Subject: relay socket for our control cabinets

Hello,

We build pump and ventilation cabinets. Our fitters need to change a failed timer or relay without touching the wiring. Please design an eight-pin octal relay socket with screw terminals, about 300,000 a year.

The devices have the IEC 60067 plug: eight 2.36 x 10 mm pins on a 17.45 mm circle and a keyed post, 8 x 15 mm. Their cases are 45 mm wide, with a notch in each of two opposite sides. In each notch stands a rim 1 mm thick, its top 2 mm above the face the case sits on. A device should go in with 120 N at most and need at least 15 N to pull out. It must also lock, by finger and with no more than 25 N, and then stay in under a 30 N pull.

The socket goes on TH35-7.5 rail (35 mm wide, 1 mm thick) or on a panel with two M4 screws 40 mm apart. It must not rattle on the rail, and should release with a flat screwdriver and 15 N or less. It may take 55 mm of rail, and our wiring ducts leave 85 mm across it. Keep it within 25 mm deep without the device, and within 65 g.

Each circuit carries 6 A at 240 V AC with less than 30 K rise, and must pass 2,000 V AC for a minute. We use wire up to 2 mm² or M3.5 fork lugs up to 7 mm wide, tighten to 0.8 N m, and tug each wire with 40 N. Cabinets run from -10 to 55 °C. Plastics must be V-0.

Factory cost should stay under 1.30 euros. The maker is a plastics moulder with a small press shop. Its moulds open in one straight line, without side cores, and assembly is by hand, with no soldering or riveting.

Regards,
Cabinet purchasing

**Design reasoning**

**1. What the socket has to carry**

- Tightening an M3.5 screw to 0.8 N m clamps with about 0.8 / (0.2 x 0.0035) = 1,100 N. Plastic should not carry that for years at 55 °C.
- The 30 N pull on a locked device is 15 N on each side of its case.
- Neighbouring pins are 17.45 x sin 22.5° = 6.7 mm apart, which leaves 4.3 mm between their surfaces. The contacts that grip them come within about 2 mm of each other, so each circuit needs its own walls.

I measure from the plug's axis and the socket's back: x across the rail, y along it, z forward.

**2. Four terminals at each end**

A 7 mm lug needs a bay about 7.9 mm wide, and the pitch with a barrier is 10.4 mm. Eight bays in one row would take 7 x 10.4 + 7.9 = 81 mm of rail, against 55 allowed. Four at each end fit a body 50 mm wide and 70 mm long. Each pin then runs to a terminal in its own quarter, so no conductors cross. The layout repeats after half a turn, so eight contacts need only four shapes.

**3. A base that carries, a body that closes**

A single housing would have to be open at the back to take the contacts, which would face them towards the rail. I use two mouldings instead. The base has a 2.3 mm plate between contacts and rail. The body has a walled chamber for each contact. Its central tube and webs enter grooves in the base by 1.2 mm, so the joint is no straight path between circuits. A lug on the keyway's side lets the body on one way only.

Both are PBT-GF30 V0, which is stiff, stable and self-extinguishing. Four snap arms join them, with no fasteners to buy or drive. Each arm is 1.1 mm thick and about 9.3 mm long to its barb, and bends 0.55 mm: 1.5 x 1.1 x 0.55 / 9.3² = 1.0 % strain, once.

**4. One strip from pin to screw**

A separate pin receptacle would need riveting or soldering, so each contact is one piece of 0.46 mm nickel-plated phosphor bronze. Two leaves, 4.2 mm wide, stand 1.6 mm apart. A 2.36 mm pin spreads each by 0.38 mm, for an estimated 6.7 N. Root stress is 6.7 x 7.4 / (4.2 x 0.46² / 6) = 335 MPa. Hard phosphor bronze yields at about 500 MPa, soft strip far below, so the temper is still to be specified.

The run is 4 mm wide. The tightest section is a short neck, 1.9 x 0.46 mm, at 6.9 A/mm². Right behind the leaves the strip climbs 3.6 mm, away from the rail. Two pegs place it, and ribs in the body hold it down when a plug is withdrawn.

**5. Clamp load stays in metal**

A thread tapped in 0.46 mm strip would have less than one 0.6 mm pitch. A steel nut under the strip gives six. Nut, strip, wire, clamp plate and screw head form a closed metal stack, and the plastic pocket takes only torque. The nut is 5.3 mm square. A 6 mm nut with the same play would thin the pedestal's side walls from about 1.2 to 0.8 mm.

Ears on the strip reach about 0.55 mm under the bay's walls on both sides. They hold the terminal down when a wire is tugged forward.

**6. Locking the device: plastic hooks, not a wire bail**

The free space at each end lies between the two inner terminals. A metal pivot there would end 1.55 mm from a live ear on each side. I use PA6 V0 hooks, which insulate and can flex over the rim.

Each hook folds into a slot and swings out past upright. A rib on the base stops it at 100°, clear of the case. Without the rib it would swing on to about 145°, and the two hooks would span 91 mm between ducts 85 mm apart. Its 2.4 mm stubs sit in eyes 2.32 mm wide, so it stays where it is put. Pushed back to about 65°, its barb drops behind the rim. The pull then runs through the pivot and does not turn the hook. At 15 N a side the pull along the hook is 16.7 N. At the throat, 3.6 mm deep and 3 mm thick, that gives 16.7 x 7.5 / 6.5 + 16.7 / 10.8 = 21 MPa.

**7. Holding the rail: a slider with a steel spring**

A catch arm moulded into the base has about 17 mm of length. At 1.5 mm thick and 2.3 mm of travel it would strain 1.5 x 1.5 x 2.3 / 17² = 1.8 %, too near the limit of glass-filled PBT for repeated use, and it would relax under constant load. A PA6 V0 slider with a stainless spring avoids both.

Three fixed lips reach 1.4 mm behind one rail edge. The other edge pushes the slider out by its ramp, and the slider returns behind it. A shoulder leaning at 30° presses the edge before the slider reaches its rest, which takes up play across the rail and, at that edge, in depth. At the fixed lips, upright faces would leave 0.2 mm of play in depth, so the faces there lean at 30° too. At friction 0.3 the slider's push then lifts that edge against the plate with 5.9 x tan(30° - 17°) = 1.4 N. The rail holds the slider 0.57 mm off its rest. The spring rate is 2.13 N/mm: 2.77 mm of compression on the rail gives 5.9 N, and 4.5 mm at full release gives 9.6 N.

**8. Panel screws press on tubes and bearers**

Two 4.5 mm holes, 40 mm apart, sit in recesses in the body. Tubes in the body and bearers under the base plate carry the load to the panel, so the screws do not bend the hollow body. But each bearer stands only under its tube's inner wall. On the outer side the base plate spans 10 mm between two posts and can bend, so a second bearer is needed there.

**Making**

- Body and base: injection moulded. Every wall and pocket opens along the pull. Windows in the base plate let steel form the rail lips, and windows in the face form the snap ledges, so no side cores are needed. Hollow chambers and feet save resin and weight.
- Slider: injection moulded, with its spring pocket and screwdriver eye open to the front.
- Hooks: injection moulded lying flat, stubs along the pull.
- Contacts: progressive die, then nickel. Bend radii are 0.92 mm, twice the thickness.
- Nuts: cold headed, tapped and nickel plated.
- Label: die cut from self-adhesive polyester.
- Slider spring: coiled from 0.45 mm stainless wire.
- Bought: M3.5 x 7 screws with a captive square spring washer, one item to handle instead of two.

**Assembly, from the front until the slider**

1. Lay the base in the fixture.
2. Drop in eight nuts.
3. Lay eight contacts on their pegs.
4. Press in both hooks.
5. Snap on the body.
6. Run in the screws.
7. Push in the slider from the end until its two teeth snap.
8. Insert the spring through the hatch in the slider's back.
9. Test continuity and insulation, then apply the label.

**Check against the brief**

- Changing a device without touching the wiring: the wires stay on the socket. But the terminals are open, with screw heads 3.3 mm below the face beside the hooks. A cover isn't in the model; whether devices are changed live is to be asked of you.
- Rail length 55 mm: met, 50.1 with the label.
- Between ducts 85 mm: met, 74.6 on the rail, 76.3 released, and 82 with the hooks at their stops. Whether a finger still has room to work them beside a duct is to be tried.
- Depth 25 mm: met with the hooks folded, 22.5. While they swing they stand up to about 30.
- Mass 65 g: met, 58 g.
- Plug, rail and panel interfaces: met, with pin holes 2.8 mm, bore 8.15 mm at its narrowest, rail channel 35.4 mm and panel holes 4.5 mm. Rail with thicker flanges will not enter the 1.2 mm slot.
- Wire and lugs: met. Bays are 7.8 mm wide at the lug, and the screw backs out 2.1 mm with the nut still engaged.
- Plug in, 120 N: to be tested. 16 leaves x 6.7 N x tan(28° + 17°) = 107 N at friction 0.3; rougher pins would need more, and 0.05 mm more spread a leaf makes 121 N, so the gap needs a tolerance.
- Plug out, 15 N: to be tested. 16 x 6.7 x 0.18 = 19 N at low friction.
- Locked, 30 N: 21 MPa at the throat, against about 40 MPa yield for moist PA6; holding on the real rims is to be tested.
- Hook force 25 N: to be tested, estimated at up to 22 N. A case without the rim will not lock.
- No rattle: to be tested. The slider presses its edge with 5.9 N, and leaning faces at both edges take up the play in depth. A rail edge rounded by more than about 0.2 mm would meet the channel's wall first and keep some play at the fixed lips.
- Rail release 15 N: to be tested. The spring takes 9.6 N, which leaves 5.4 N for friction.
- 0.8 N m: to be tested. The nut pocket is the weak spot, at an estimated 100 MPa. PBT-GF30 breaks at about 120 MPa at 23 °C and lower at 55 °C, so a taller nut or thicker walls must be worked out first.
- 40 N wire tug: to be tested, an estimated 290 MPa in the strip.
- 6 A, 30 K rise: to be tested. The strip alone, about 2 milliohms, gives 0.07 W a circuit, and the joints at pin and screw add to that.
- 2,000 V, and -10 to 55 °C: to be tested.
- V-0: the moulding grades are V-0; their rating at the thinnest walls, about 1 mm, is to be confirmed. The label's PET film is not specified to V-0 and is to be tested.
- Cost: not costed, so not shown; prices at 300,000 a year are needed before release. Snap joints, one-piece contacts in four shapes and screws bought with their plates serve it.

Accepted drawbacks: the hooks must be opened before a device goes in, the label is hidden when sockets stand side by side, and a worn socket is replaced whole.

design.py (build123d, millimetres) builds the pieces and their assembly, and ends with product, the parts list, where each made piece names the folder of its shop programs. Its other words: bodies: what moves as one, the first standing still; joins: how the copies of a body hold; joints: a tree, each at 0 in the pose drawn; holds_by: the pair that keeps a setting, or hand, or load; flexible: thin and springy; stops: copies that meet at the end of a range; followers: pushed along until they touch; springs: their two ends; order: each copy with the way it comes from, and how far; show: about six seconds of the product at work; stands: false if it is held, hung or bolted down; mounted: what a wall, door or bench holds; comes_out: pulls right out; pushed: stays until it is moved on; limbs: a latch, tab or flap that bends as part of its piece; yearly: how many are made in a year; spec: the ratings, loads, sizes and flows of such a product; tools: tool points with their payload.

FILE: design.py
"""8-pin octal relay socket for a 35 mm rail or a panel.

In the mouldings x runs toward the slider, y across the terminal rows, z from the back to the face.
"""
from math import atan2, cos, degrees, radians, sin, tan

from build123d import *


# Housing
LENGTH, WIDTH, FACE = 70, 50, 19
SEAM, DECK = 4.3, 6.6  # underside and top of the base plate
DRAFT, SHUT_OFF = 0.5, 3  # degrees on walls, and where steel shuts on steel
SIDE_WALL, WALL, WEB, ROOF, SNUG, PLAY, SLACK = 1.6, 1.2, 1.0, 17.5, 0.1, 0.2, 0.3
INSIDE_Y = WIDTH / 2 - SIDE_WALL
END_CHAMFER, FIELD_D, FIELD_TOP = 1.4, 27.6, 19.5
PAD_X, PAD_Y, PAD_L, PAD_W, PAD_TOP = 10.5, 18, 5, 4.5, 20.3
GROOVE_X, GROOVE_W, GROOVE_DEPTH = 31.1, 3, 0.8
MOUNT_PITCH, MOUNT_D = 40, 4.5  # two M4 panel screws
RECESS_W, RECESS_Y, RECESS_FLOOR = 9.6, 15.5, 14
BAY_X, BAY_W, BAY_YS, SILL_X, SILL_TOP = 24.1, 7.9, (8.8, 19.2), 33.4, 8
SLOT_X, SLOT_W, TRACK_W, SHELF = 11.4, 3.5, 6.6, 12.3
WINDOW_X, WINDOW_Y, WINDOW_L, WINDOW_W = 15.1, 22.6, 4.2, 1.8
LEDGE_Y, LEDGE_TOP, LEDGE_H, BARB, BARB_H, BARB_W = 22.6, 15.8, 3.2, 0.55, 1.3, 3.4
ARM_Y, ARM_W, ARM_T, ARM_LEAN = 22.4, 6, 1.1, 0.1
BARB_Z = LEDGE_TOP + SNUG  # overtravel, so that every barb drops in
HUB_R, KEEPER_R, SCREEN_Y = 6.4, 15, 19.6  # tube round the bore, ribs over the strips
SPIGOT_H, SPIGOT_R = 1.2, 15.5  # hub and webs reach into the base: over 5.5 of air and 6.3 of creepage between poles

# Octal base, IEC 60067: pins 2.36 on 17.45, keyed post 8 x 15
PIN_CIRCLE, PIN_HOLE, BORE, KEY_W = 17.45, 2.8, 8.4, 2.7
COUNTERBORE, COUNTERBORE_DEPTH = 11, 1.2

# Top-hat rail TH35-7.5, IEC 60715: 35 wide, for flanges 1 thick only
RAIL, CHANNEL, HEEL_X, SOLE, POST_X, POST = 35, 35.4, 30.5, 0.3, 7, 3.9
RAIL_SLOT, CATCH, LIP_W, LIP_PITCH = 1.2, 1.5, 3.6, 14
CATCH_X, CATCH_TOP = CHANNEL / 2 - CATCH, SEAM - RAIL_SLOT

# Slider
SLIDER_W, SLIDER_TOP, LOOP_L, LOOP_ROOT, LOOP_TIP = 29.2, 4.2, 4, 11.4, 5
EYE_D, BLADE_W, BLADE_T = 4, 6.6, 1
SLIDER_X, STROKE, GUIDE_XS, GUIDE_W, GUIDE_TOP = 18, 2.3, (21, 32), 1.6, 1.8
NOSE_X, GRIP_X, GRIP_LEAN = 15.7, 16.7, 30  # a rail holds the shoulder 0.57 off its rest, and is pressed with 5.9 N
TONGUE_X, TONGUE_Y, TONGUE_L, TONGUE_W, TONGUE_T, TOOTH_L, TOOTH_H = 21, 7.4, 11, 6, 1.4, 2, 1.1
SPRING_D, SPRING_WIRE, SPRING_COILS, SPRING_FREE, SPRING_Z = 2.8, 0.45, 13, 14.2, 2.75
SEAT_X, FIN_X, FIN_L, FIN_T, NIB_L, NIB_H = 18.5, 30.5, 2.5, 1.1, 1, 1.2
POCKET_FLOOR, POCKET_END, TONGUE_Z = SPRING_Z - SPRING_D / 2 - SNUG, FIN_X + FIN_L + 0.5, SLIDER_TOP - TONGUE_T

HOOK_T, HOOK_HEEL, HOOK_NOTCH, HOOK_TIP = 3, (-4, 8.3), (-12.5, 7.1), -3.1
HOOK_BARB, HOOK_CROOK, HOOK_THROAT = (-11.4, -1.4), (-12.4, -0.2), (-9, 7.4)
HOOK_OUTLINE = [(0, 0), (-0.9, 1.2), HOOK_HEEL, (-14.9, 11.6), (-15.5, 9.3), HOOK_NOTCH, (-14.3, 1.3),
                (-13.5, HOOK_TIP), (-12.2, HOOK_TIP), HOOK_BARB, HOOK_CROOK, HOOK_THROAT, (-1.1, -1.3)]
PIVOT_X, BOSS_R, STUB_D, STUB_L, CRADLE_L, CRADLE_W = 27, 1.9, 2.4, 1.3, 6.2, 5.7
PIVOT_Z, PINCH = SHELF - SNUG - STUB_D / 2, 0.08  # the stubs are tight in their eyes, so an open hook stays open
HOOK_SWING = 100  # here the hooks clear the case, and span 82 between the wiring ducts

# The hooks' mate, a 48 mm timer on the pads: its case is 45 wide, with a rim in a notch at each side. The barb springs over the rim
# and drops 0.65 behind it; the rim then lies in the crook, so that a pull runs through the pivot and cannot turn the hook
CASE_W, RIM_T, RIM_H = 45, 1, 2

# Contact strips: the 2.36 pin spreads each leaf 0.38, at about 6.7 N
STRIP_T, STRIP_R, BLANK_R, RUN_W, RUN_YS, FOOT_Z = 0.46, 0.92, 0.3, 4, (BAY_YS[0], 18.8), 7.9
LEAF_IN, LEAF_OUT, LEAF_FLOOR, LEAF_GAP, RELIEF = 1.1, 3.1, 1.9, 1.6, 0.6
LEAN, FLARE, FLARE_L, FAN = 10, 28, 1.1, 45
MID_R = STRIP_R + STRIP_T / 2
LEAF_L = ((LEAF_FLOOR - LEAF_GAP - STRIP_T) / 2 + MID_R * (2 * cos(radians(LEAN)) - 1)) / sin(radians(LEAN))
STEP_AT = LEAF_OUT + 2 * RELIEF  # here the strip climbs to its land's level, well clear of the rail
PINS = [Vector(PIN_CIRCLE / 2, 0).rotate(Axis.Z, angle) for angle in (22.5, 67.5)]
KNEES = [Vector(pin.X + y - pin.Y, y) for pin, y in zip(PINS, RUN_YS)]
PEG_D, PEG_AT, PEG_X = 1.3, 9, 21.4  # one peg so far along each strip, and one before its bay
PEGS = [[Polyline(pin, knee, (PEG_X, knee.Y)).position_at(PEG_AT, PositionMode.LENGTH), Vector(PEG_X, knee.Y)] for pin, knee in zip(PINS, KNEES)]
INNER, OUTER, LEFT, RIGHT = 0, 1, 1, -1

# Terminals, M3.5 x 0.6; the head takes a No. 2 cross driver (ISO 4757) or a blade 1 thick
SCREW_X, PEDESTAL_TOP, PEDESTAL_L, PEDESTAL_W, LAND_L, LAND_W = 28.75, 11.5, 8.6, 7.9, 7.8, 7.2
HEAD_D, HEAD_H, HEAD_R, CROSS_L, CROSS_W, CROSS_DEPTH, CONE_D, KERF_W, KERF_DEPTH = 6, 2.3, 1.3, 3.9, 0.8, 1.8, 2.6, 1, 0.9
PLATE, PLATE_T, PLATE_CORNER, PLATE_FLAT, CROWN, SKIRT, RIB_W, RIB_H = 7.2, 0.8, 1.2, 5.6, 0.6, 20, 0.7, 0.4
THREAD, PITCH, SCREW_L, NECK_D, NECK_L, OPENING = 3.5, 0.6, 7, 3, 1.4, 2.1
CLEARANCE_D, NUT, NUT_H, NUT_R, WELL_D, WELL_FLOOR = 3.9, 5.3, 3.6, 0.4, 4.2, 5.3
EAR_X, EAR_L, EAR_SPAN = 27.9, 3, 8.9  # the land's ears lie under the bay's walls
PLATE_Z = PEDESTAL_TOP + STRIP_T
HEAD_Z = PLATE_Z + CROWN + PLATE_T + 0.02  # with room for the nickel on strip, plate and head
TERMINALS = [(end * SCREW_X, side * BAY_YS[row]) for end, side, row in [  # terminals 1 to 8
    (1, 1, INNER), (1, 1, OUTER), (-1, 1, OUTER), (-1, 1, INNER), (-1, -1, INNER), (-1, -1, OUTER), (1, -1, OUTER), (1, -1, INNER)]]

LABEL_X, LABEL_Z, LABEL_L, LABEL_W, LABEL_T, LABEL_R = 17.2, 11.7, 22.4, 12.2, 0.1, 0.5

BOTH_ENDS = [Rot(0, 0, 0), Rot(0, 0, 180)]


def level(z):
    return Plane.XY.offset(z)


def corners(x, y):
    return GridLocations(2 * x, 2 * y, 2, 2)


def band(x0, x1, width, y=0, mode=Mode.ADD):
    """A rectangle from x0 to x1 in the open sketch."""
    with Locations(((x0 + x1) / 2, y)):
        Rectangle(abs(x1 - x0), width, mode=mode)


def bent_section(start, moves, thickness, radius):
    """Section of a sheet from its middle line: (straight length, then bend in degrees) for each move."""
    with BuildSketch() as section:
        with BuildLine():
            at, heading = Vector(start), Vector(1, 0)
            for length, angle in moves:
                at = Line(at, at + heading * length) @ 1
                if angle:
                    arc = JernArc(at, heading, radius + thickness / 2, angle)
                    at, heading = arc @ 1, arc % 1
        trace(line_width=thickness)
    return section.sketch


def snap_windows():
    """Openings in the face, down to the snap ledges."""
    with BuildPart() as windows:
        with BuildSketch(level(FACE)), corners(WINDOW_X, WINDOW_Y):
            Rectangle(WINDOW_L, WINDOW_W)
        extrude(amount=LEDGE_TOP - FACE, taper=SHUT_OFF)
    return windows.part


def underpasses():
    """Room under the body for the pedestals, the lands' ears and the hooks' pivots."""
    ceiling = PLATE_Z + SNUG
    with BuildPart() as passes:
        with BuildSketch(level(DECK)), Locations(TERMINALS):
            Rectangle(2 * (SCREW_X - PEG_X), 2 * (INSIDE_Y - BAY_YS[OUTER]))
        extrude(amount=ceiling - DECK, taper=DRAFT)
        with BuildSketch(level(DECK)):
            Rectangle(2 * (SILL_X + SNUG), LENGTH)
        extrude(amount=SHELF - DECK, taper=SHUT_OFF, mode=Mode.INTERSECT)
        with BuildSketch(level(SEAM)):
            for y in BAY_YS:
                with corners(EAR_X, y):
                    Rectangle(EAR_L + 4 * PLAY, EAR_SPAN + PLAY + SLACK)
        extrude(amount=ceiling - SEAM, taper=DRAFT)
        with BuildSketch(level(DECK)), Locations(BOTH_ENDS):
            band(PIVOT_X - CRADLE_L / 2 - 0.5, LENGTH / 2 + 1, TRACK_W)
        extrude(amount=SHELF - DECK, taper=SHUT_OFF)
    return passes.part


def spigot(play=0):
    """Plan of the hub and the webs between the contacts; a lug on the keyway's side lets the body on one way only."""
    with BuildSketch() as plan:
        Circle(HUB_R + play)
        for angle, reach in ((0, SLOT_X - PLAY), (FAN, SPIGOT_R)):
            with PolarLocations(0, 4, angle):
                band(0, reach + play, WEB + 2 * play)
        band(SLOT_X - PLAY - WALL - play, SLOT_X - PLAY + play, KEY_W + 2 * play)
    return plan.sketch


def keyway(top, bottom):
    with BuildPart() as way:
        with BuildSketch(level(top)):
            band(0, COUNTERBORE, KEY_W)
            Circle(COUNTERBORE / 2, mode=Mode.INTERSECT)
        extrude(amount=bottom - top, taper=DRAFT)
    return way.part


def make_body():
    with BuildPart() as body:
        with BuildSketch(level(SEAM)):
            Rectangle(LENGTH, WIDTH)
            with Locations(BOTH_ENDS), Locations((GROOVE_X, -WIDTH / 2), (-GROOVE_X, -WIDTH / 2)):
                Trapezoid(GROOVE_W, GROOVE_DEPTH, 38, align=(Align.CENTER, Align.MIN), mode=Mode.SUBTRACT)
        extrude(amount=FACE - SEAM, taper=DRAFT)
        rim = body.edges().group_by(Axis.Z)[-1].sort_by(Axis.X)
        chamfer([rim[0], rim[-1]], END_CHAMFER)
        with BuildSketch(level(FACE)), corners(PAD_X, PAD_Y):
            RectangleRounded(PAD_L, PAD_W, 0.5)
        extrude(amount=PAD_TOP - FACE, taper=DRAFT)
        fillet(body.edges().group_by(Axis.Z)[-1], 0.3)
        with BuildSketch(level(FACE)):
            Circle(FIELD_D / 2)
        extrude(amount=FIELD_TOP - FACE)

        # seat of the base plate, and the spigot that enters it
        with BuildSketch(level(SEAM)):
            Rectangle(LENGTH, 2 * INSIDE_Y)
        extrude(amount=DECK - SEAM, mode=Mode.SUBTRACT)
        extrude(level(DECK) * spigot(), amount=-SPIGOT_H, taper=SHUT_OFF)

        # a chamber for each strip, walled off from the openings over the rail lips
        divider, back, slot_wall, slant = sum(BAY_YS) / 2, BAY_X - WALL, SLOT_W / 2 + WALL, WEB * sin(radians(FAN))
        with BuildSketch(level(DECK)) as chambers:
            Polygon((WEB / 2 + slant, WEB / 2), (SLOT_X - slot_wall + WEB / 2, WEB / 2), (SLOT_X, slot_wall), (back, slot_wall),
                    (back, divider - WALL / 2), (divider - WALL / 2 + slant, divider - WALL / 2), align=None)
            Polygon((WEB / 2, WEB / 2 + slant), (divider + WALL / 2 - slant, divider + WALL / 2), (back, divider + WALL / 2),
                    (back, INSIDE_Y), (WEB / 2, INSIDE_Y), align=None)
            Circle(HUB_R, mode=Mode.SUBTRACT)
            with Locations((0, WIDTH / 2)):
                SlotCenterToCenter(WIDTH - MOUNT_PITCH, MOUNT_D + 2 * WALL, rotation=90, mode=Mode.SUBTRACT)
            fillet(chambers.vertices().filter_by(lambda corner: corner.X > HUB_R), 0.5)
            mirror(about=Plane.XZ)
            mirror(about=Plane.YZ)
            with Locations((CATCH / 2 + SNUG - CHANNEL / 2, 0)), GridLocations(0, 2 * LIP_PITCH, 1, 2):
                RectangleRounded(2 * WEB + 2, LIP_W + WEB, 0.5, mode=Mode.SUBTRACT)
                Rectangle(2, LIP_W - WEB)
        extrude(amount=ROOF - DECK, taper=DRAFT, mode=Mode.SUBTRACT)

        # ribs screen the strips from the windows, and hold them down when the plug is pulled
        with BuildSketch(level(ROOF)), corners(WINDOW_X, SCREEN_Y):
            Rectangle(2 * WINDOW_L, WALL)
        extrude(amount=SHELF - ROOF, taper=DRAFT)
        with BuildSketch(level(ROOF)), PolarLocations(KEEPER_R, 4, FAN):
            Rectangle(WALL, 2 * RUN_W + WALL)
        extrude(amount=PLATE_Z + SNUG - ROOF, taper=DRAFT)

        # recesses and holes for the panel screws
        with BuildSketch(level(ROOF)), PolarLocations(0, 2, 90):
            band(RECESS_Y - WALL, INSIDE_Y + PLAY, RECESS_W + 2 * WALL)
        extrude(amount=RECESS_FLOOR - SIDE_WALL - ROOF, taper=DRAFT)
        with BuildSketch(level(FACE)), GridLocations(0, WIDTH, 1, 2):
            RectangleRounded(RECESS_W, WIDTH - 2 * RECESS_Y, 1)
        extrude(amount=RECESS_FLOOR - FACE, taper=DRAFT, mode=Mode.SUBTRACT)
        with BuildSketch(level(RECESS_FLOOR)), GridLocations(0, MOUNT_PITCH, 1, 2):
            Circle(MOUNT_D / 2)
        extrude(amount=DECK - RECESS_FLOOR, mode=Mode.SUBTRACT)

        # terminal bays, their sills, and the hook slots
        with BuildSketch(level(FACE)), Locations(TERMINALS):
            Rectangle(SILL_X - BAY_X, BAY_W)
        extrude(amount=DECK - FACE, taper=DRAFT, mode=Mode.SUBTRACT)
        with BuildSketch(level(FACE)):
            for y in BAY_YS:
                with corners(LENGTH / 2, y):
                    Rectangle(BAY_W, BAY_W)
        extrude(amount=SILL_TOP - FACE, taper=DRAFT, mode=Mode.SUBTRACT)
        with BuildSketch(level(FIELD_TOP)), Locations(BOTH_ENDS):
            band(SLOT_X, LENGTH / 2 + 1, SLOT_W)
        extrude(amount=DECK - FIELD_TOP, taper=DRAFT, mode=Mode.SUBTRACT)
        add(underpasses(), mode=Mode.SUBTRACT)

        # ramped ledges for the base's snap arms
        with BuildSketch(Plane.YZ.offset(WINDOW_X), Plane.YZ.offset(-WINDOW_X)):
            Polygon((INSIDE_Y, LEDGE_TOP - LEDGE_H), (INSIDE_Y, ROOF), (LEDGE_Y, ROOF), (LEDGE_Y, LEDGE_TOP - WALL), align=None)
            mirror(about=Plane.YZ)
        extrude(amount=BARB_W / 2, both=True)
        add(snap_windows(), mode=Mode.SUBTRACT)

        # keyed bore and pin holes
        with BuildSketch(level(FIELD_TOP)):
            Circle(COUNTERBORE / 2)
        extrude(amount=-COUNTERBORE_DEPTH, mode=Mode.SUBTRACT)
        with Locations((0, 0, FIELD_TOP - COUNTERBORE_DEPTH)):
            Cone(BORE / 2 - 0.1, BORE / 2 + 0.3, 0.4, align=(Align.CENTER, Align.CENTER, Align.MAX), mode=Mode.SUBTRACT)
        with BuildSketch(level(FIELD_TOP)):
            Circle(BORE / 2)
        extrude(amount=SEAM - FIELD_TOP, taper=DRAFT, mode=Mode.SUBTRACT)
        add(keyway(FIELD_TOP - COUNTERBORE_DEPTH, SEAM), mode=Mode.SUBTRACT)
        with Locations((0, 0, FIELD_TOP)), PolarLocations(PIN_CIRCLE / 2, 8, 22.5):
            CounterSinkHole(PIN_HOLE / 2, PIN_HOLE / 2 + 0.3, FIELD_TOP - ROOF, 90)
    return body.part


def lip_windows():
    # openings in the base plate over the rail lips, the slider's guides and the spring's nib
    with BuildPart() as windows:
        with BuildSketch(level(DECK)), GridLocations(0, LIP_PITCH, 1, 3):
            band(-CHANNEL / 2 - PLAY, -CATCH_X + 2 * PLAY, LIP_W + 3 * PLAY)
        extrude(amount=CATCH_TOP - DECK, taper=SHUT_OFF)
        with BuildSketch(level(DECK)), GridLocations(0, SLIDER_W - GUIDE_W + 2 * SLACK, 1, 2):
            band(GUIDE_XS[0] - 2 * PLAY, GUIDE_XS[1] + 2 * PLAY, GUIDE_W + 3 * PLAY)
        extrude(amount=GUIDE_TOP - DECK, taper=SHUT_OFF)
        with BuildSketch(level(DECK)):
            band(FIN_X - NIB_L - 2 * PLAY, FIN_X + PLAY, FIN_T + 3 * PLAY)
        extrude(amount=SPRING_Z + NIB_H / 2 - DECK, taper=SHUT_OFF)
    return windows.part


def at_snaps(width, *profile):
    """A (y, z) profile under each window, its flanks leaning so that the mould's halves shut on them."""
    with BuildPart() as wedges:
        with BuildSketch(level(SEAM)), corners(WINDOW_X, WINDOW_Y):
            Rectangle(width + 2 * (BARB_Z - SEAM) * tan(radians(SHUT_OFF)), BAY_W)
        extrude(amount=ROOF - SEAM, taper=SHUT_OFF)
        with BuildSketch(Plane.YZ):
            Polygon(*profile, align=None)
            mirror(about=Plane.YZ)
        extrude(amount=LENGTH / 2, both=True, mode=Mode.INTERSECT)
    return wedges.part


def barb_reliefs():
    # notches in the plate's edge, through which the barbs are moulded
    return at_snaps(BARB_W, (ARM_Y, SEAM), (WIDTH / 2 + WEB, SEAM), (WIDTH / 2, BARB_Z), (ARM_Y + ARM_LEAN, BARB_Z), (ARM_Y, DECK))


def stop_pockets():
    # pockets under the base plate in which the slider's teeth run
    with BuildPart() as pockets:
        with BuildSketch(level(SEAM)), GridLocations(0, 2 * TONGUE_Y, 1, 2):
            band(TONGUE_X - 2 * PLAY, TONGUE_X + TOOTH_L + STROKE, TONGUE_W + 4 * SLACK)
        extrude(amount=TOOTH_H + PLAY)
    return pockets.part


def make_base():
    guide_y = SLIDER_W / 2 + SLACK
    with BuildPart() as base:
        with BuildSketch(level(SEAM)):
            Rectangle(LENGTH, 2 * (INSIDE_Y - PLAY))
        extrude(amount=DECK - SEAM, taper=DRAFT)

        # feet beside the rail channel, with a heel at each corner
        with BuildSketch(level(SEAM)):
            with Locations(BOTH_ENDS):
                band(CHANNEL / 2, LENGTH / 2, WIDTH)
            band(0, LENGTH, 2 * guide_y, mode=Mode.SUBTRACT)
        extrude(amount=-SEAM, taper=DRAFT)
        with BuildSketch():
            Rectangle(2 * HEEL_X, WIDTH)
            Rectangle(LENGTH, 2 * guide_y)
        extrude(amount=SOLE, mode=Mode.SUBTRACT)
        with BuildSketch() as coring:
            with Locations(BOTH_ENDS), GridLocations(0, WIDTH / 2 + guide_y, 1, 2):
                band(CHANNEL / 2 + SIDE_WALL, LENGTH / 2 - SIDE_WALL, WIDTH / 2 - guide_y - 2 * SIDE_WALL)
            band(-CHANNEL / 2 - SIDE_WALL, SIDE_WALL - LENGTH / 2, 2 * guide_y)
            fillet(coring.vertices(), 0.8)
        extrude(amount=SEAM, taper=DRAFT, mode=Mode.SUBTRACT)

        # posts and ribs that stand in the rail's trough
        with BuildSketch(level(SEAM)), corners(POST_X, (WIDTH - POST) / 2):
            Rectangle(POST, POST)
        extrude(amount=-SEAM, taper=DRAFT)
        with BuildSketch(level(SEAM)), GridLocations(2 * POST_X, 0, 2, 1):
            Rectangle(WALL, WIDTH - POST)
        extrude(amount=-3, taper=DRAFT)

        # bearers carry the panel screws' load down to the panel
        with BuildSketch(level(SEAM)), GridLocations(0, MOUNT_PITCH - MOUNT_D - 2 * WEB, 1, 2):
            Rectangle(2 * POST_X, SIDE_WALL)
        extrude(amount=-SEAM, taper=DRAFT)

        # keyed cup under the plug's post, and grooves for the body's spigot
        with BuildSketch(level(SEAM)):
            Circle(POST_X)
        extrude(amount=-WALL, taper=DRAFT)
        with BuildSketch(level(DECK)):
            Circle(BORE / 2)
        extrude(amount=SEAM - PLAY - DECK, taper=DRAFT, mode=Mode.SUBTRACT)
        add(keyway(DECK, SEAM - PLAY), mode=Mode.SUBTRACT)
        extrude(level(DECK) * spigot(SNUG), amount=-SPIGOT_H - SNUG, mode=Mode.SUBTRACT)

        # fixed rail lips; guides, spring seat and stop pockets for the slider
        with BuildSketch(*[Plane.XZ.offset(y) for y in (-LIP_PITCH, 0, LIP_PITCH)]):
            root = -CHANNEL / 2 - PLAY
            Polygon((root, SOLE), (-CATCH_X - 1, SOLE), (-CATCH_X, SOLE + 1), (-CATCH_X, CATCH_TOP - 0.3),
                    (-CATCH_X - 0.3, CATCH_TOP), (root, CATCH_TOP), align=None)
        extrude(amount=LIP_W / 2, both=True)
        with BuildSketch(level(SOLE)), GridLocations(0, 2 * guide_y, 1, 2):
            band(*GUIDE_XS, 2 * GUIDE_W)
        extrude(amount=GUIDE_TOP - SOLE)
        with BuildSketch(level(SEAM)):
            band(FIN_X, FIN_X + FIN_L, FIN_T)
        extrude(amount=POCKET_FLOOR + PLAY - SEAM)
        with Locations((FIN_X, 0, SPRING_Z)):
            Box(2 * NIB_L, FIN_T, NIB_H)
        add(lip_windows(), mode=Mode.SUBTRACT)
        add(stop_pockets(), mode=Mode.SUBTRACT)

        # leaning faces behind the lips, which lift the rail's edge against the plate as the slider's shoulder does
        with BuildSketch(*[Plane.XZ.offset(y) for y in (-LIP_PITCH, 0, LIP_PITCH)]):
            Polygon((root, CATCH_TOP), (-RAIL / 2, CATCH_TOP), (root, CATCH_TOP + (-RAIL / 2 - root) / tan(radians(GRIP_LEAN))), align=None)
        extrude(amount=LIP_W / 2, both=True)

        # pedestals with nut pockets and wells for the screws' tips
        with BuildSketch(level(DECK)), Locations(TERMINALS):
            Rectangle(PEDESTAL_L, PEDESTAL_W)
        extrude(amount=PEDESTAL_TOP - DECK, taper=DRAFT)
        with BuildSketch(level(PEDESTAL_TOP)), Locations(TERMINALS):
            RectangleRounded(NUT + PLAY, NUT + PLAY, NUT_R)
        extrude(amount=-NUT_H - PLAY, taper=DRAFT, mode=Mode.SUBTRACT)
        with BuildSketch(level(PEDESTAL_TOP)), Locations(TERMINALS):
            Circle(WELL_D / 2)
        extrude(amount=WELL_FLOOR - PEDESTAL_TOP, taper=DRAFT, mode=Mode.SUBTRACT)

        # under each strip a plinth for the leaves, and two posts with pegs that place it
        with BuildSketch(level(DECK)):
            with Locations(PINS), Locations(Rot(0, 0, FAN)):
                band(-LEAF_IN, STEP_AT, LEAF_FLOOR)
            mirror(about=Plane.XZ)
            mirror(about=Plane.YZ)
        extrude(amount=FOOT_Z - DECK)
        pegs = [place for peg in PEGS[INNER] + PEGS[OUTER] for place in corners(peg.X, peg.Y)]
        with BuildSketch(level(DECK)), Locations(pegs):
            Circle(PEG_D / 2 + 0.5)
        extrude(amount=PEDESTAL_TOP - DECK, taper=DRAFT)
        with BuildSketch(level(PEDESTAL_TOP)), Locations(pegs):
            Circle(PEG_D / 2)
        extrude(amount=WALL, taper=SHUT_OFF)

        # cradles whose eyes pinch the hooks' stubs, and rests for their noses
        cradle_top, pivots = SHELF - SLACK, [(PIVOT_X, 0), (-PIVOT_X, 0)]
        with BuildSketch(level(DECK)), Locations(pivots):
            Rectangle(CRADLE_L, CRADLE_W)
            Rectangle(CRADLE_L, HOOK_T + SLACK, mode=Mode.SUBTRACT)
        extrude(amount=cradle_top - DECK, taper=DRAFT)
        with BuildSketch(Plane.XZ), Locations(pivots), Locations((0, cradle_top)):
            SlotCenterToCenter(2 * (cradle_top - PIVOT_Z), STUB_D - PINCH, rotation=90)
            RegularPolygon(STUB_D / 2 + SLACK, 4)
        extrude(amount=CRADLE_W / 2, both=True, mode=Mode.SUBTRACT)
        with BuildSketch(level(DECK)), Locations(BOTH_ENDS):
            band(SLOT_X + 2, SLOT_X + 4, SIDE_WALL)
        extrude(amount=PIVOT_Z + HOOK_TIP - DECK)

        # ribs on which the open hooks come to rest, close to their heels
        shank, heel = [Vector(*corner).rotate(Axis.Z, -HOOK_SWING) for corner in HOOK_OUTLINE[1:3]]
        stop = Vector(PIVOT_X, PIVOT_Z) + shank + (heel - shank) * 0.85
        with BuildSketch(Plane.XZ):
            Polygon((PIVOT_X + 4, DECK), (stop.X, DECK), (stop.X, stop.Y), (PIVOT_X + 4, stop.Y - WALL), align=None)
            mirror(about=Plane.YZ)
        extrude(amount=SIDE_WALL / 2, both=True)

        # snap arms, each a broad stem with a flared root and a barb in its middle
        back = [(ARM_Y - ARM_T + ARM_LEAN, BARB_Z + BARB_H), (ARM_Y - ARM_T, DECK + WEB), (ARM_Y - ARM_T - SLACK, DECK)]
        add(at_snaps(ARM_W, *back, (ARM_Y + SLACK, DECK), (ARM_Y, DECK + WEB), (ARM_Y - ARM_LEAN, BARB_Z + BARB_H)))
        add(barb_reliefs(), mode=Mode.SUBTRACT)
        add(at_snaps(BARB_W, *back, (ARM_Y, DECK), (ARM_Y + ARM_LEAN, BARB_Z), (LEDGE_Y + BARB, BARB_Z),
                     (LEDGE_Y + BARB, BARB_Z + SLACK), (LEDGE_Y, BARB_Z + BARB_H)))

        with GridLocations(0, MOUNT_PITCH, 1, 2):
            Hole(MOUNT_D / 2)
    return base.part


def slider_pockets():
    """The eye for a screwdriver, the spring's pocket."""
    with BuildPart() as pockets:
        with BuildSketch(level(SLIDER_TOP)):
            with Locations((LENGTH / 2 + BLADE_T, 0)):
                Circle(EYE_D / 2)
            band(SLIDER_X, LENGTH / 2, SLIDER_W, mode=Mode.SUBTRACT)
            band(LENGTH / 2, LENGTH / 2 + BLADE_T, BLADE_W)
            band(SEAT_X, POCKET_END, SPRING_D + 2 * PLAY)
        extrude(amount=POCKET_FLOOR - SLIDER_TOP)
        with BuildSketch(level(SLIDER_TOP)):
            band(NOSE_X - 1, SEAT_X + 1, FIN_T + 2 * SLACK)
        extrude(amount=POCKET_FLOOR - SLIDER_TOP, taper=SHUT_OFF)
    return pockets.part


def make_slider():
    end, half = LENGTH / 2, SLIDER_W / 2
    with BuildPart() as slider:
        with BuildSketch(level(CATCH_TOP)) as plan:
            Polygon((SLIDER_X, 0), (end + LOOP_L, 0), (end + LOOP_L, LOOP_TIP / 2), (end, LOOP_ROOT / 2), (end, half), (SLIDER_X, half), align=None)
            mirror(about=Plane.XZ)
            fillet(plan.vertices().group_by(Axis.X)[-1], 0.8)
        extrude(amount=SLIDER_TOP - CATCH_TOP)
        extrude(plan.sketch, amount=SOLE - CATCH_TOP, taper=DRAFT)

        # ramped nose behind the rail's lip, a leaning shoulder that presses its edge, rebates for the guides
        shoulder = GRIP_X + (SLIDER_TOP - CATCH_TOP) * tan(radians(GRIP_LEAN))
        with BuildSketch(Plane.XZ):
            Polygon((GRIP_X, CATCH_TOP), (NOSE_X, CATCH_TOP), (NOSE_X, CATCH_TOP - 0.4), (RAIL / 2, SOLE), (SEAT_X, SOLE),
                    (SEAT_X, SLIDER_TOP), (shoulder, SLIDER_TOP), align=None)
        extrude(amount=half - GUIDE_W, both=True)
        with BuildSketch(), GridLocations(0, SLIDER_W, 1, 2):
            band(CATCH_X, GUIDE_XS[1], 2 * GUIDE_W)
        extrude(amount=GUIDE_TOP + PLAY, mode=Mode.SUBTRACT)

        # two cored fields, each with a tongue whose tooth snaps into the base and ends the stroke
        with BuildSketch(level(SOLE)), GridLocations(0, 2 * TONGUE_Y, 1, 2):
            band(SLIDER_X, end - SIDE_WALL, TONGUE_W + 3 * WEB)
        extrude(amount=TONGUE_Z - SOLE, mode=Mode.SUBTRACT)
        with BuildSketch(level(TONGUE_Z)), GridLocations(0, 2 * TONGUE_Y, 1, 2):
            band(TONGUE_X - WEB, TONGUE_X + TONGUE_L, TONGUE_W + 2 * WEB)
            band(TONGUE_X, TONGUE_X + TONGUE_L, TONGUE_W, mode=Mode.SUBTRACT)
        extrude(amount=TONGUE_T, mode=Mode.SUBTRACT)
        with BuildSketch(Plane.XZ.offset(TONGUE_Y), Plane.XZ.offset(-TONGUE_Y)), Locations((TONGUE_X, SLIDER_TOP)):
            Polygon((0, 0), (TOOTH_L, 0), (TOOTH_L, TOOTH_H), (TOOTH_L - 0.6, TOOTH_H), align=None)
        extrude(amount=TONGUE_W / 2, both=True)

        # the spring goes in through a hatch at its shortest working length, and opens onto a ledge and the base's nib
        add(slider_pockets(), mode=Mode.SUBTRACT)
        with BuildSketch():
            band(SEAT_X + WALL, POCKET_END, SPRING_D + 2 * PLAY)
        extrude(amount=POCKET_FLOOR, mode=Mode.SUBTRACT)
    return slider.part


def make_spring(outside, wire, length):
    with BuildPart() as spring:
        with BuildSketch():
            Circle(outside / 2)
            Circle(outside / 2 - wire, mode=Mode.SUBTRACT)
        extrude(amount=length)
    return spring.part


def make_hook():
    with BuildPart() as hook:
        with BuildSketch() as outline:
            Polygon(*HOOK_OUTLINE, align=None)
            for corner in HOOK_OUTLINE[3:-1]:
                fillet(outline.vertices().sort_by_distance(corner)[0], 2 if corner in (HOOK_NOTCH, HOOK_THROAT) else 0.5)
            Circle(BOSS_R)
        extrude(amount=HOOK_T / 2, both=True)
        fillet(hook.edges().group_by(Axis.Z)[0] + hook.edges().group_by(Axis.Z)[-1], 0.25)
        Cylinder(STUB_D / 2, HOOK_T + 2 * STUB_L)
    return hook.part


def make_strip(row, hand):
    """Two leaves round the pin's axis, a step up, a run, and the land under the screw with an ear at each side."""
    pin, knee, rise = PINS[row], KNEES[row] - PINS[row], PEDESTAL_TOP - FOOT_Z
    screw = Vector(SCREW_X, BAY_YS[row]) - pin
    with BuildPart() as strip:
        with BuildSketch(Plane.YZ.rotated((0, 0, FAN)).offset(-LEAF_IN)):
            add(bent_section((0, STRIP_T / 2), [(LEAF_FLOOR / 2, 90 + LEAN), (LEAF_L, -LEAN - FLARE), (FLARE_L, 0)], STRIP_T, STRIP_R))
            mirror(about=Plane.YZ)
        extrude(amount=LEAF_IN + LEAF_OUT)
        with BuildSketch(), Locations(Rot(0, 0, FAN)):
            band(0, STEP_AT, LEAF_FLOOR)
        extrude(amount=STRIP_T)
        with BuildSketch(Plane.XZ.rotated((0, 0, FAN))):
            add(bent_section((STEP_AT - RELIEF, STRIP_T / 2), [(RELIEF, 90), (rise - 2 * MID_R, -90), (SNUG, 0)], STRIP_T, STRIP_R))
        extrude(amount=RUN_W / 2, both=True)
        with BuildSketch(level(rise)):
            with BuildLine():
                FilletPolyline(knee.normalized() * (STEP_AT + 2 * MID_R), knee, (screw.X, knee.Y), radius=RUN_W / 2 + BLANK_R)
            trace(line_width=RUN_W)
            with Locations((EAR_X - pin.X, screw.Y)):
                RectangleRounded(EAR_L, EAR_SPAN, BLANK_R)
            with Locations(screw):
                RectangleRounded(LAND_L, LAND_W, BLANK_R)
                Circle(CLEARANCE_D / 2, mode=Mode.SUBTRACT)
            with Locations([peg - pin for peg in PEGS[row]]):
                Circle((PEG_D + PLAY) / 2, mode=Mode.SUBTRACT)
        extrude(amount=STRIP_T)
        if hand == RIGHT:
            mirror(about=Plane.XZ, mode=Mode.REPLACE)
    return strip.part


def make_nut():
    with BuildPart() as nut:
        with BuildSketch():
            RectangleRounded(NUT, NUT, NUT_R)
        extrude(amount=NUT_H)
        Hole(THREAD / 2)
    return nut.part


def make_clamp_plate():
    """A crowned square spring washer: its corners turn down to keep the wire in, and four embossed ribs grip it."""
    flat, rim = PLATE_FLAT / 2, PLATE_FLAT / 2 + CROWN / tan(radians(SKIRT))
    with BuildPart() as plate:
        with BuildSketch(Plane.XZ):
            Polygon((0, CROWN), (flat, CROWN), (rim, 0), (rim + PLATE_T / tan(radians(SKIRT)), 0), (flat, CROWN + PLATE_T), (0, CROWN + PLATE_T), align=None)
        revolve(axis=Axis.Z)
        for z, mode in ((CROWN, Mode.ADD), (CROWN + PLATE_T, Mode.SUBTRACT)):
            with BuildSketch(level(z - RIB_H)):
                Rectangle(PLATE, RIB_W)
                Rectangle(RIB_W, PLATE)
            extrude(amount=PLATE_T, mode=mode)
        with BuildSketch():
            RectangleRounded(PLATE, PLATE, PLATE_CORNER)
            Circle((NECK_D + PLAY) / 2, mode=Mode.SUBTRACT)
        extrude(amount=HEAD_H, mode=Mode.INTERSECT)
    return plate.part


def make_screw():
    """The plate goes on before the thread is rolled, and stays captive on the neck."""
    floor = HEAD_H - CROSS_DEPTH
    with BuildPart() as screw:
        with BuildSketch(Plane.XZ) as half:
            Polygon((0, -SCREW_L), (THREAD / 2, -SCREW_L), (THREAD / 2, -NECK_L), (NECK_D / 2, -NECK_L), (NECK_D / 2, 0),
                    (HEAD_D / 2, 0), (HEAD_D / 2, HEAD_H), (CONE_D / 2, HEAD_H), (CROSS_W, floor), (0, floor), align=None)
            fillet(half.vertices().group_by(Axis.X)[-1].sort_by(Axis.Y)[-1], HEAD_R)
        revolve(axis=Axis.Z)
        with BuildSketch(Plane.XZ, Plane.YZ), Locations((0, HEAD_H)):
            Trapezoid(CROSS_L, CROSS_DEPTH, 63.5, rotation=180, align=(Align.CENTER, Align.MIN))
        extrude(amount=CROSS_W / 2, both=True, mode=Mode.SUBTRACT)
        with BuildSketch(level(HEAD_H)):
            Rectangle(HEAD_D + 1, KERF_W)
        extrude(amount=-KERF_DEPTH, mode=Mode.SUBTRACT)
    return screw.part


def make_label():
    with BuildPart() as label:
        with BuildSketch():
            RectangleRounded(LABEL_L, LABEL_W, LABEL_R)
        extrude(amount=LABEL_T)
    return label.part


STAND = Location((0, 0, WIDTH / 2), (90, 0, 0))


def stood(x, y, z):
    return [x, -z, y + WIDTH / 2]


if __name__ == "__main__":
    hook, nut, plate, screw = make_hook(), make_nut(), make_clamp_plate(), make_screw()
    assembly = Compound(children=[
        STAND * make_base(),  # Base-1
        STAND * make_body(),  # Body-1
        STAND * make_slider(),  # Slider-1
        STAND * Location((SEAT_X, 0, SPRING_Z), (0, 90, 0)) * make_spring(SPRING_D, SPRING_WIRE, FIN_X - SEAT_X),  # Slider spring-1
        *[STAND * end * Location((PIVOT_X, 0, PIVOT_Z), (90, 0, 0)) * hook for end in BOTH_ENDS],  # Hook
        *[STAND * end * Pos(PINS[INNER].X, PINS[INNER].Y, FOOT_Z) * make_strip(INNER, LEFT) for end in BOTH_ENDS],  # Inner contact left
        *[STAND * end * Pos(PINS[INNER].X, -PINS[INNER].Y, FOOT_Z) * make_strip(INNER, RIGHT) for end in BOTH_ENDS],  # Inner contact right
        *[STAND * end * Pos(PINS[OUTER].X, PINS[OUTER].Y, FOOT_Z) * make_strip(OUTER, LEFT) for end in BOTH_ENDS],  # Outer contact left
        *[STAND * end * Pos(PINS[OUTER].X, -PINS[OUTER].Y, FOOT_Z) * make_strip(OUTER, RIGHT) for end in BOTH_ENDS],  # Outer contact right
        *[STAND * Pos(x, y, PEDESTAL_TOP - NUT_H) * nut for x, y in TERMINALS],  # Nut
        *[STAND * Pos(x, y, PLATE_Z) * plate for x, y in TERMINALS],  # Clamp plate
        *[STAND * Pos(x, y, HEAD_Z) * screw for x, y in TERMINALS],  # Terminal screw
        STAND * Location((LABEL_X, WIDTH / 2, SEAM), (DRAFT - 90, 0, 0)) * Pos(0, SEAM - LABEL_Z) * make_label(),  # Label-1
    ])

FRONT, BACK, POLES, COIL = [0, -1, 0], [0, 1, 0], range(1, 9), (2, 7)
CONTACTS = ["Inner contact left-1", "Outer contact left-1", "Outer contact right-2", "Inner contact right-2",
            "Inner contact left-2", "Outer contact left-2", "Outer contact right-1", "Inner contact right-1"]
HOOK_LATCHED = degrees(atan2(HOOK_CROOK[1], HOOK_CROOK[0]) - atan2(PAD_TOP + RIM_H - PIVOT_Z, CASE_W / 2 - RIM_T - PIVOT_X)) % 360
TERMINAL_SCREW = "terminal screw M3.5x7 with captive square spring washer, nickel-plated steel"
SCREW_OUT = PEDESTAL_TOP + PITCH - (HEAD_Z - SCREW_L)  # until the tip has left the nut

product = {
    "name": "8-pin octal relay socket",
    "yearly": 300000,
    "pieces": {
        "Base": {"folder": "base", "material": "PBT-GF30 V0", "finish": "#2e2a2d plastic"},
        "Body": {"folder": "body", "material": "PBT-GF30 V0", "finish": "#2e2a2d plastic"},
        "Slider": {"folder": "slider", "material": "PA6 V0", "finish": "#eeb422 plastic"},
        "Slider spring": {"folder": "slider_spring", "material": "stainless steel 304", "finish": "stainless steel"},
        "Hook": {"folder": "hook", "material": "PA6 V0", "finish": "#f2c200 plastic"},
        **{f"{row} contact {hand}": {"folder": f"{row.lower()}_contact_{hand}", "material": "phosphor bronze", "finish": "nickel", "flexible": True}
           for row in ("Inner", "Outer") for hand in ("left", "right")},
        "Nut": {"folder": "nut", "material": "cold-heading steel C10C", "finish": "nickel",
                "threads": [{"male": False, "d": THREAD, "pitch": PITCH, "from": [0, 0, 0], "to": [0, 0, NUT_H]}]},
        "Clamp plate": {"bought": TERMINAL_SCREW, "material": "steel", "finish": "nickel", "grams": 0.3},
        "Terminal screw": {"bought": TERMINAL_SCREW, "material": "steel", "finish": "nickel", "grams": 0.8,
                           "threads": [{"male": True, "d": THREAD, "pitch": PITCH, "from": [0, 0, -SCREW_L], "to": [0, 0, -NECK_L]}]},
        "Label": {"folder": "label", "material": "PET", "finish": "white plastic"},
    },
    "bodies": {
        "housing": ["Base-1", "Body-1"], "slider": ["Slider-1"], "hook 1": ["Hook-1"], "hook 2": ["Hook-2"],
        **{f"screw {n}": [f"Terminal screw-{n}"] for n in POLES},
        **{f"plate {n}": [f"Clamp plate-{n}"] for n in POLES},
    },
    "joins": [["Body-1", "Base-1", "snap"], ["Label-1", "Body-1", "glue"]],  # the label is self-adhesive
    "joints": [
        {"name": "latch", "type": "slide", "on": "housing", "moves": "slider", "at": stood(FIN_X, 0, SPRING_Z), "axis": [1, 0, 0], "range": [0, STROKE]},
        *[{"name": f"hook {n}", "type": "hinge", "on": "housing", "moves": f"hook {n}", "at": stood(end * PIVOT_X, 0, PIVOT_Z),
           "axis": [0, 0, end], "range": [0, HOOK_SWING], "holds_by": ["Base-1", f"Hook-{n}"]} for n, end in ((1, 1), (2, -1))],
        *[{"name": f"screw {n}", "type": "screw", "on": "housing", "moves": f"screw {n}", "at": stood(x, y, PEDESTAL_TOP),
           "axis": FRONT, "pitch": PITCH, "range": [0, 360 * SCREW_OUT / PITCH], "comes_out": True} for n, (x, y) in zip(POLES, TERMINALS)],
        # each plate rides on its screw's neck and comes out with it; the housing only keeps it from turning
        *[{"name": f"plate {n}", "type": "slide", "on": "housing", "moves": f"plate {n}", "at": stood(x, y, PLATE_Z),
           "axis": FRONT, "range": [0, SCREW_OUT], "comes_out": True} for n, (x, y) in zip(POLES, TERMINALS)],
    ],
    "limbs": [{"name": f"tongue {n}", "of": "Slider-1", "at": stood(TONGUE_X + TONGUE_L - PLAY, y, TONGUE_Z + TONGUE_T / 2), "axis": [0, 0, -1], "range": [0, 6.5],
               "box": [[TONGUE_X - PLAY, y - TONGUE_W / 2 - PLAY, TONGUE_Z - PLAY], [TONGUE_X + TONGUE_L - PLAY, y + TONGUE_W / 2 + PLAY, DECK]]}
              for n, y in ((1, TONGUE_Y), (2, -TONGUE_Y))],
    "followers": [{"joint": f"plate {n}", "between": [f"Clamp plate-{n}", f"Terminal screw-{n}"], "pushed": True} for n in POLES],
    "stops": [
        {"joint": "latch", "at": 0, "between": ["Slider-1", "Base-1"]},
        {"joint": "latch", "at": STROKE, "between": ["tongue 1", "Base-1"]},
        *[{"joint": f"hook {n}", "at": at, "between": [f"Hook-{n}", "Base-1"]} for n in (1, 2) for at in (0, HOOK_SWING)],
        *[{"joint": f"plate {n}", "at": 0, "between": [f"Clamp plate-{n}", contact]} for n, contact in zip(POLES, CONTACTS)],
    ],
    "springs": [{"copy": "Slider spring-1", "from": ["housing", stood(FIN_X, 0, SPRING_Z)], "to": ["slider", stood(SEAT_X, 0, SPRING_Z)]}],
    "order": [
        {"put": ["Base-1"]},
        {"put": [f"Nut-{n}" for n in POLES], "from": FRONT, "travel": 15},
        {"put": CONTACTS, "from": FRONT, "travel": 15},
        {"put": ["Hook-1", "Hook-2"], "from": FRONT, "travel": 15},
        {"put": ["Body-1"], "from": FRONT, "travel": 25},
        *[{"put": [f"Terminal screw-{n}", f"Clamp plate-{n}"], "from": FRONT, "travel": 20} for n in POLES],
        {"put": ["Slider-1"], "from": [1, 0, 0], "travel": 22},
        {"put": ["Slider spring-1"], "from": BACK, "travel": 8},
        {"put": ["Label-1"], "from": [0, 0, 1], "travel": 5},
    ],
    "show": [
        {"move": {"latch": STROKE}, "seconds": 0.6},
        {"move": {"latch": 0}, "seconds": 0.3},
        {"move": {f"screw {n}": 360 * OPENING / PITCH for n in COIL}, "seconds": 1.2},
        {"move": {f"screw {n}": 0 for n in COIL}, "seconds": 1.2},
        {"move": {"hook 1": HOOK_SWING, "hook 2": HOOK_SWING}, "seconds": 1.3},
        {"move": {"hook 1": HOOK_LATCHED, "hook 2": HOOK_LATCHED}, "seconds": 0.8},
        {"move": {"hook 1": 0, "hook 2": 0}, "seconds": 0.9},
    ],
    "stands": False,
    "mounted": ["Base-1"],  # on a rail, between its lips and the slider, or under two panel screws
    "spec": {
        "mates": [["Base-1", "DIN foot"], ["Body-1", "relay socket 8", stood(0, 0, FIELD_TOP), FRONT], ["Body-1", "holes 40"]],
        "swap": {"pull": FRONT, "grip": "Body-1", "release": "latch", "live": False, "tools": True},  # it tilts off the fixed lips
        # open terminals, for use in a cabinet behind a 6 A fuse; the loss is that of two loaded poles
        "volts": 240, "amps": 6, "hz": 50, "ka": 1, "watts_lost": 0.5, "ip": 0, "size": [74, None, 50], "grams": 58, "celsius": [-10, 55],
        "loads": [{"on": "Body-1", "newtons": 108, "way": BACK, "at": stood(0, PIN_CIRCLE / 2, FIELD_TOP)},
                  {"joint": "screw 1", "newton_metres": 0.8}, {"joint": "latch", "newtons": 50}, {"joint": "hook 1", "newtons": 30}],
    },
}
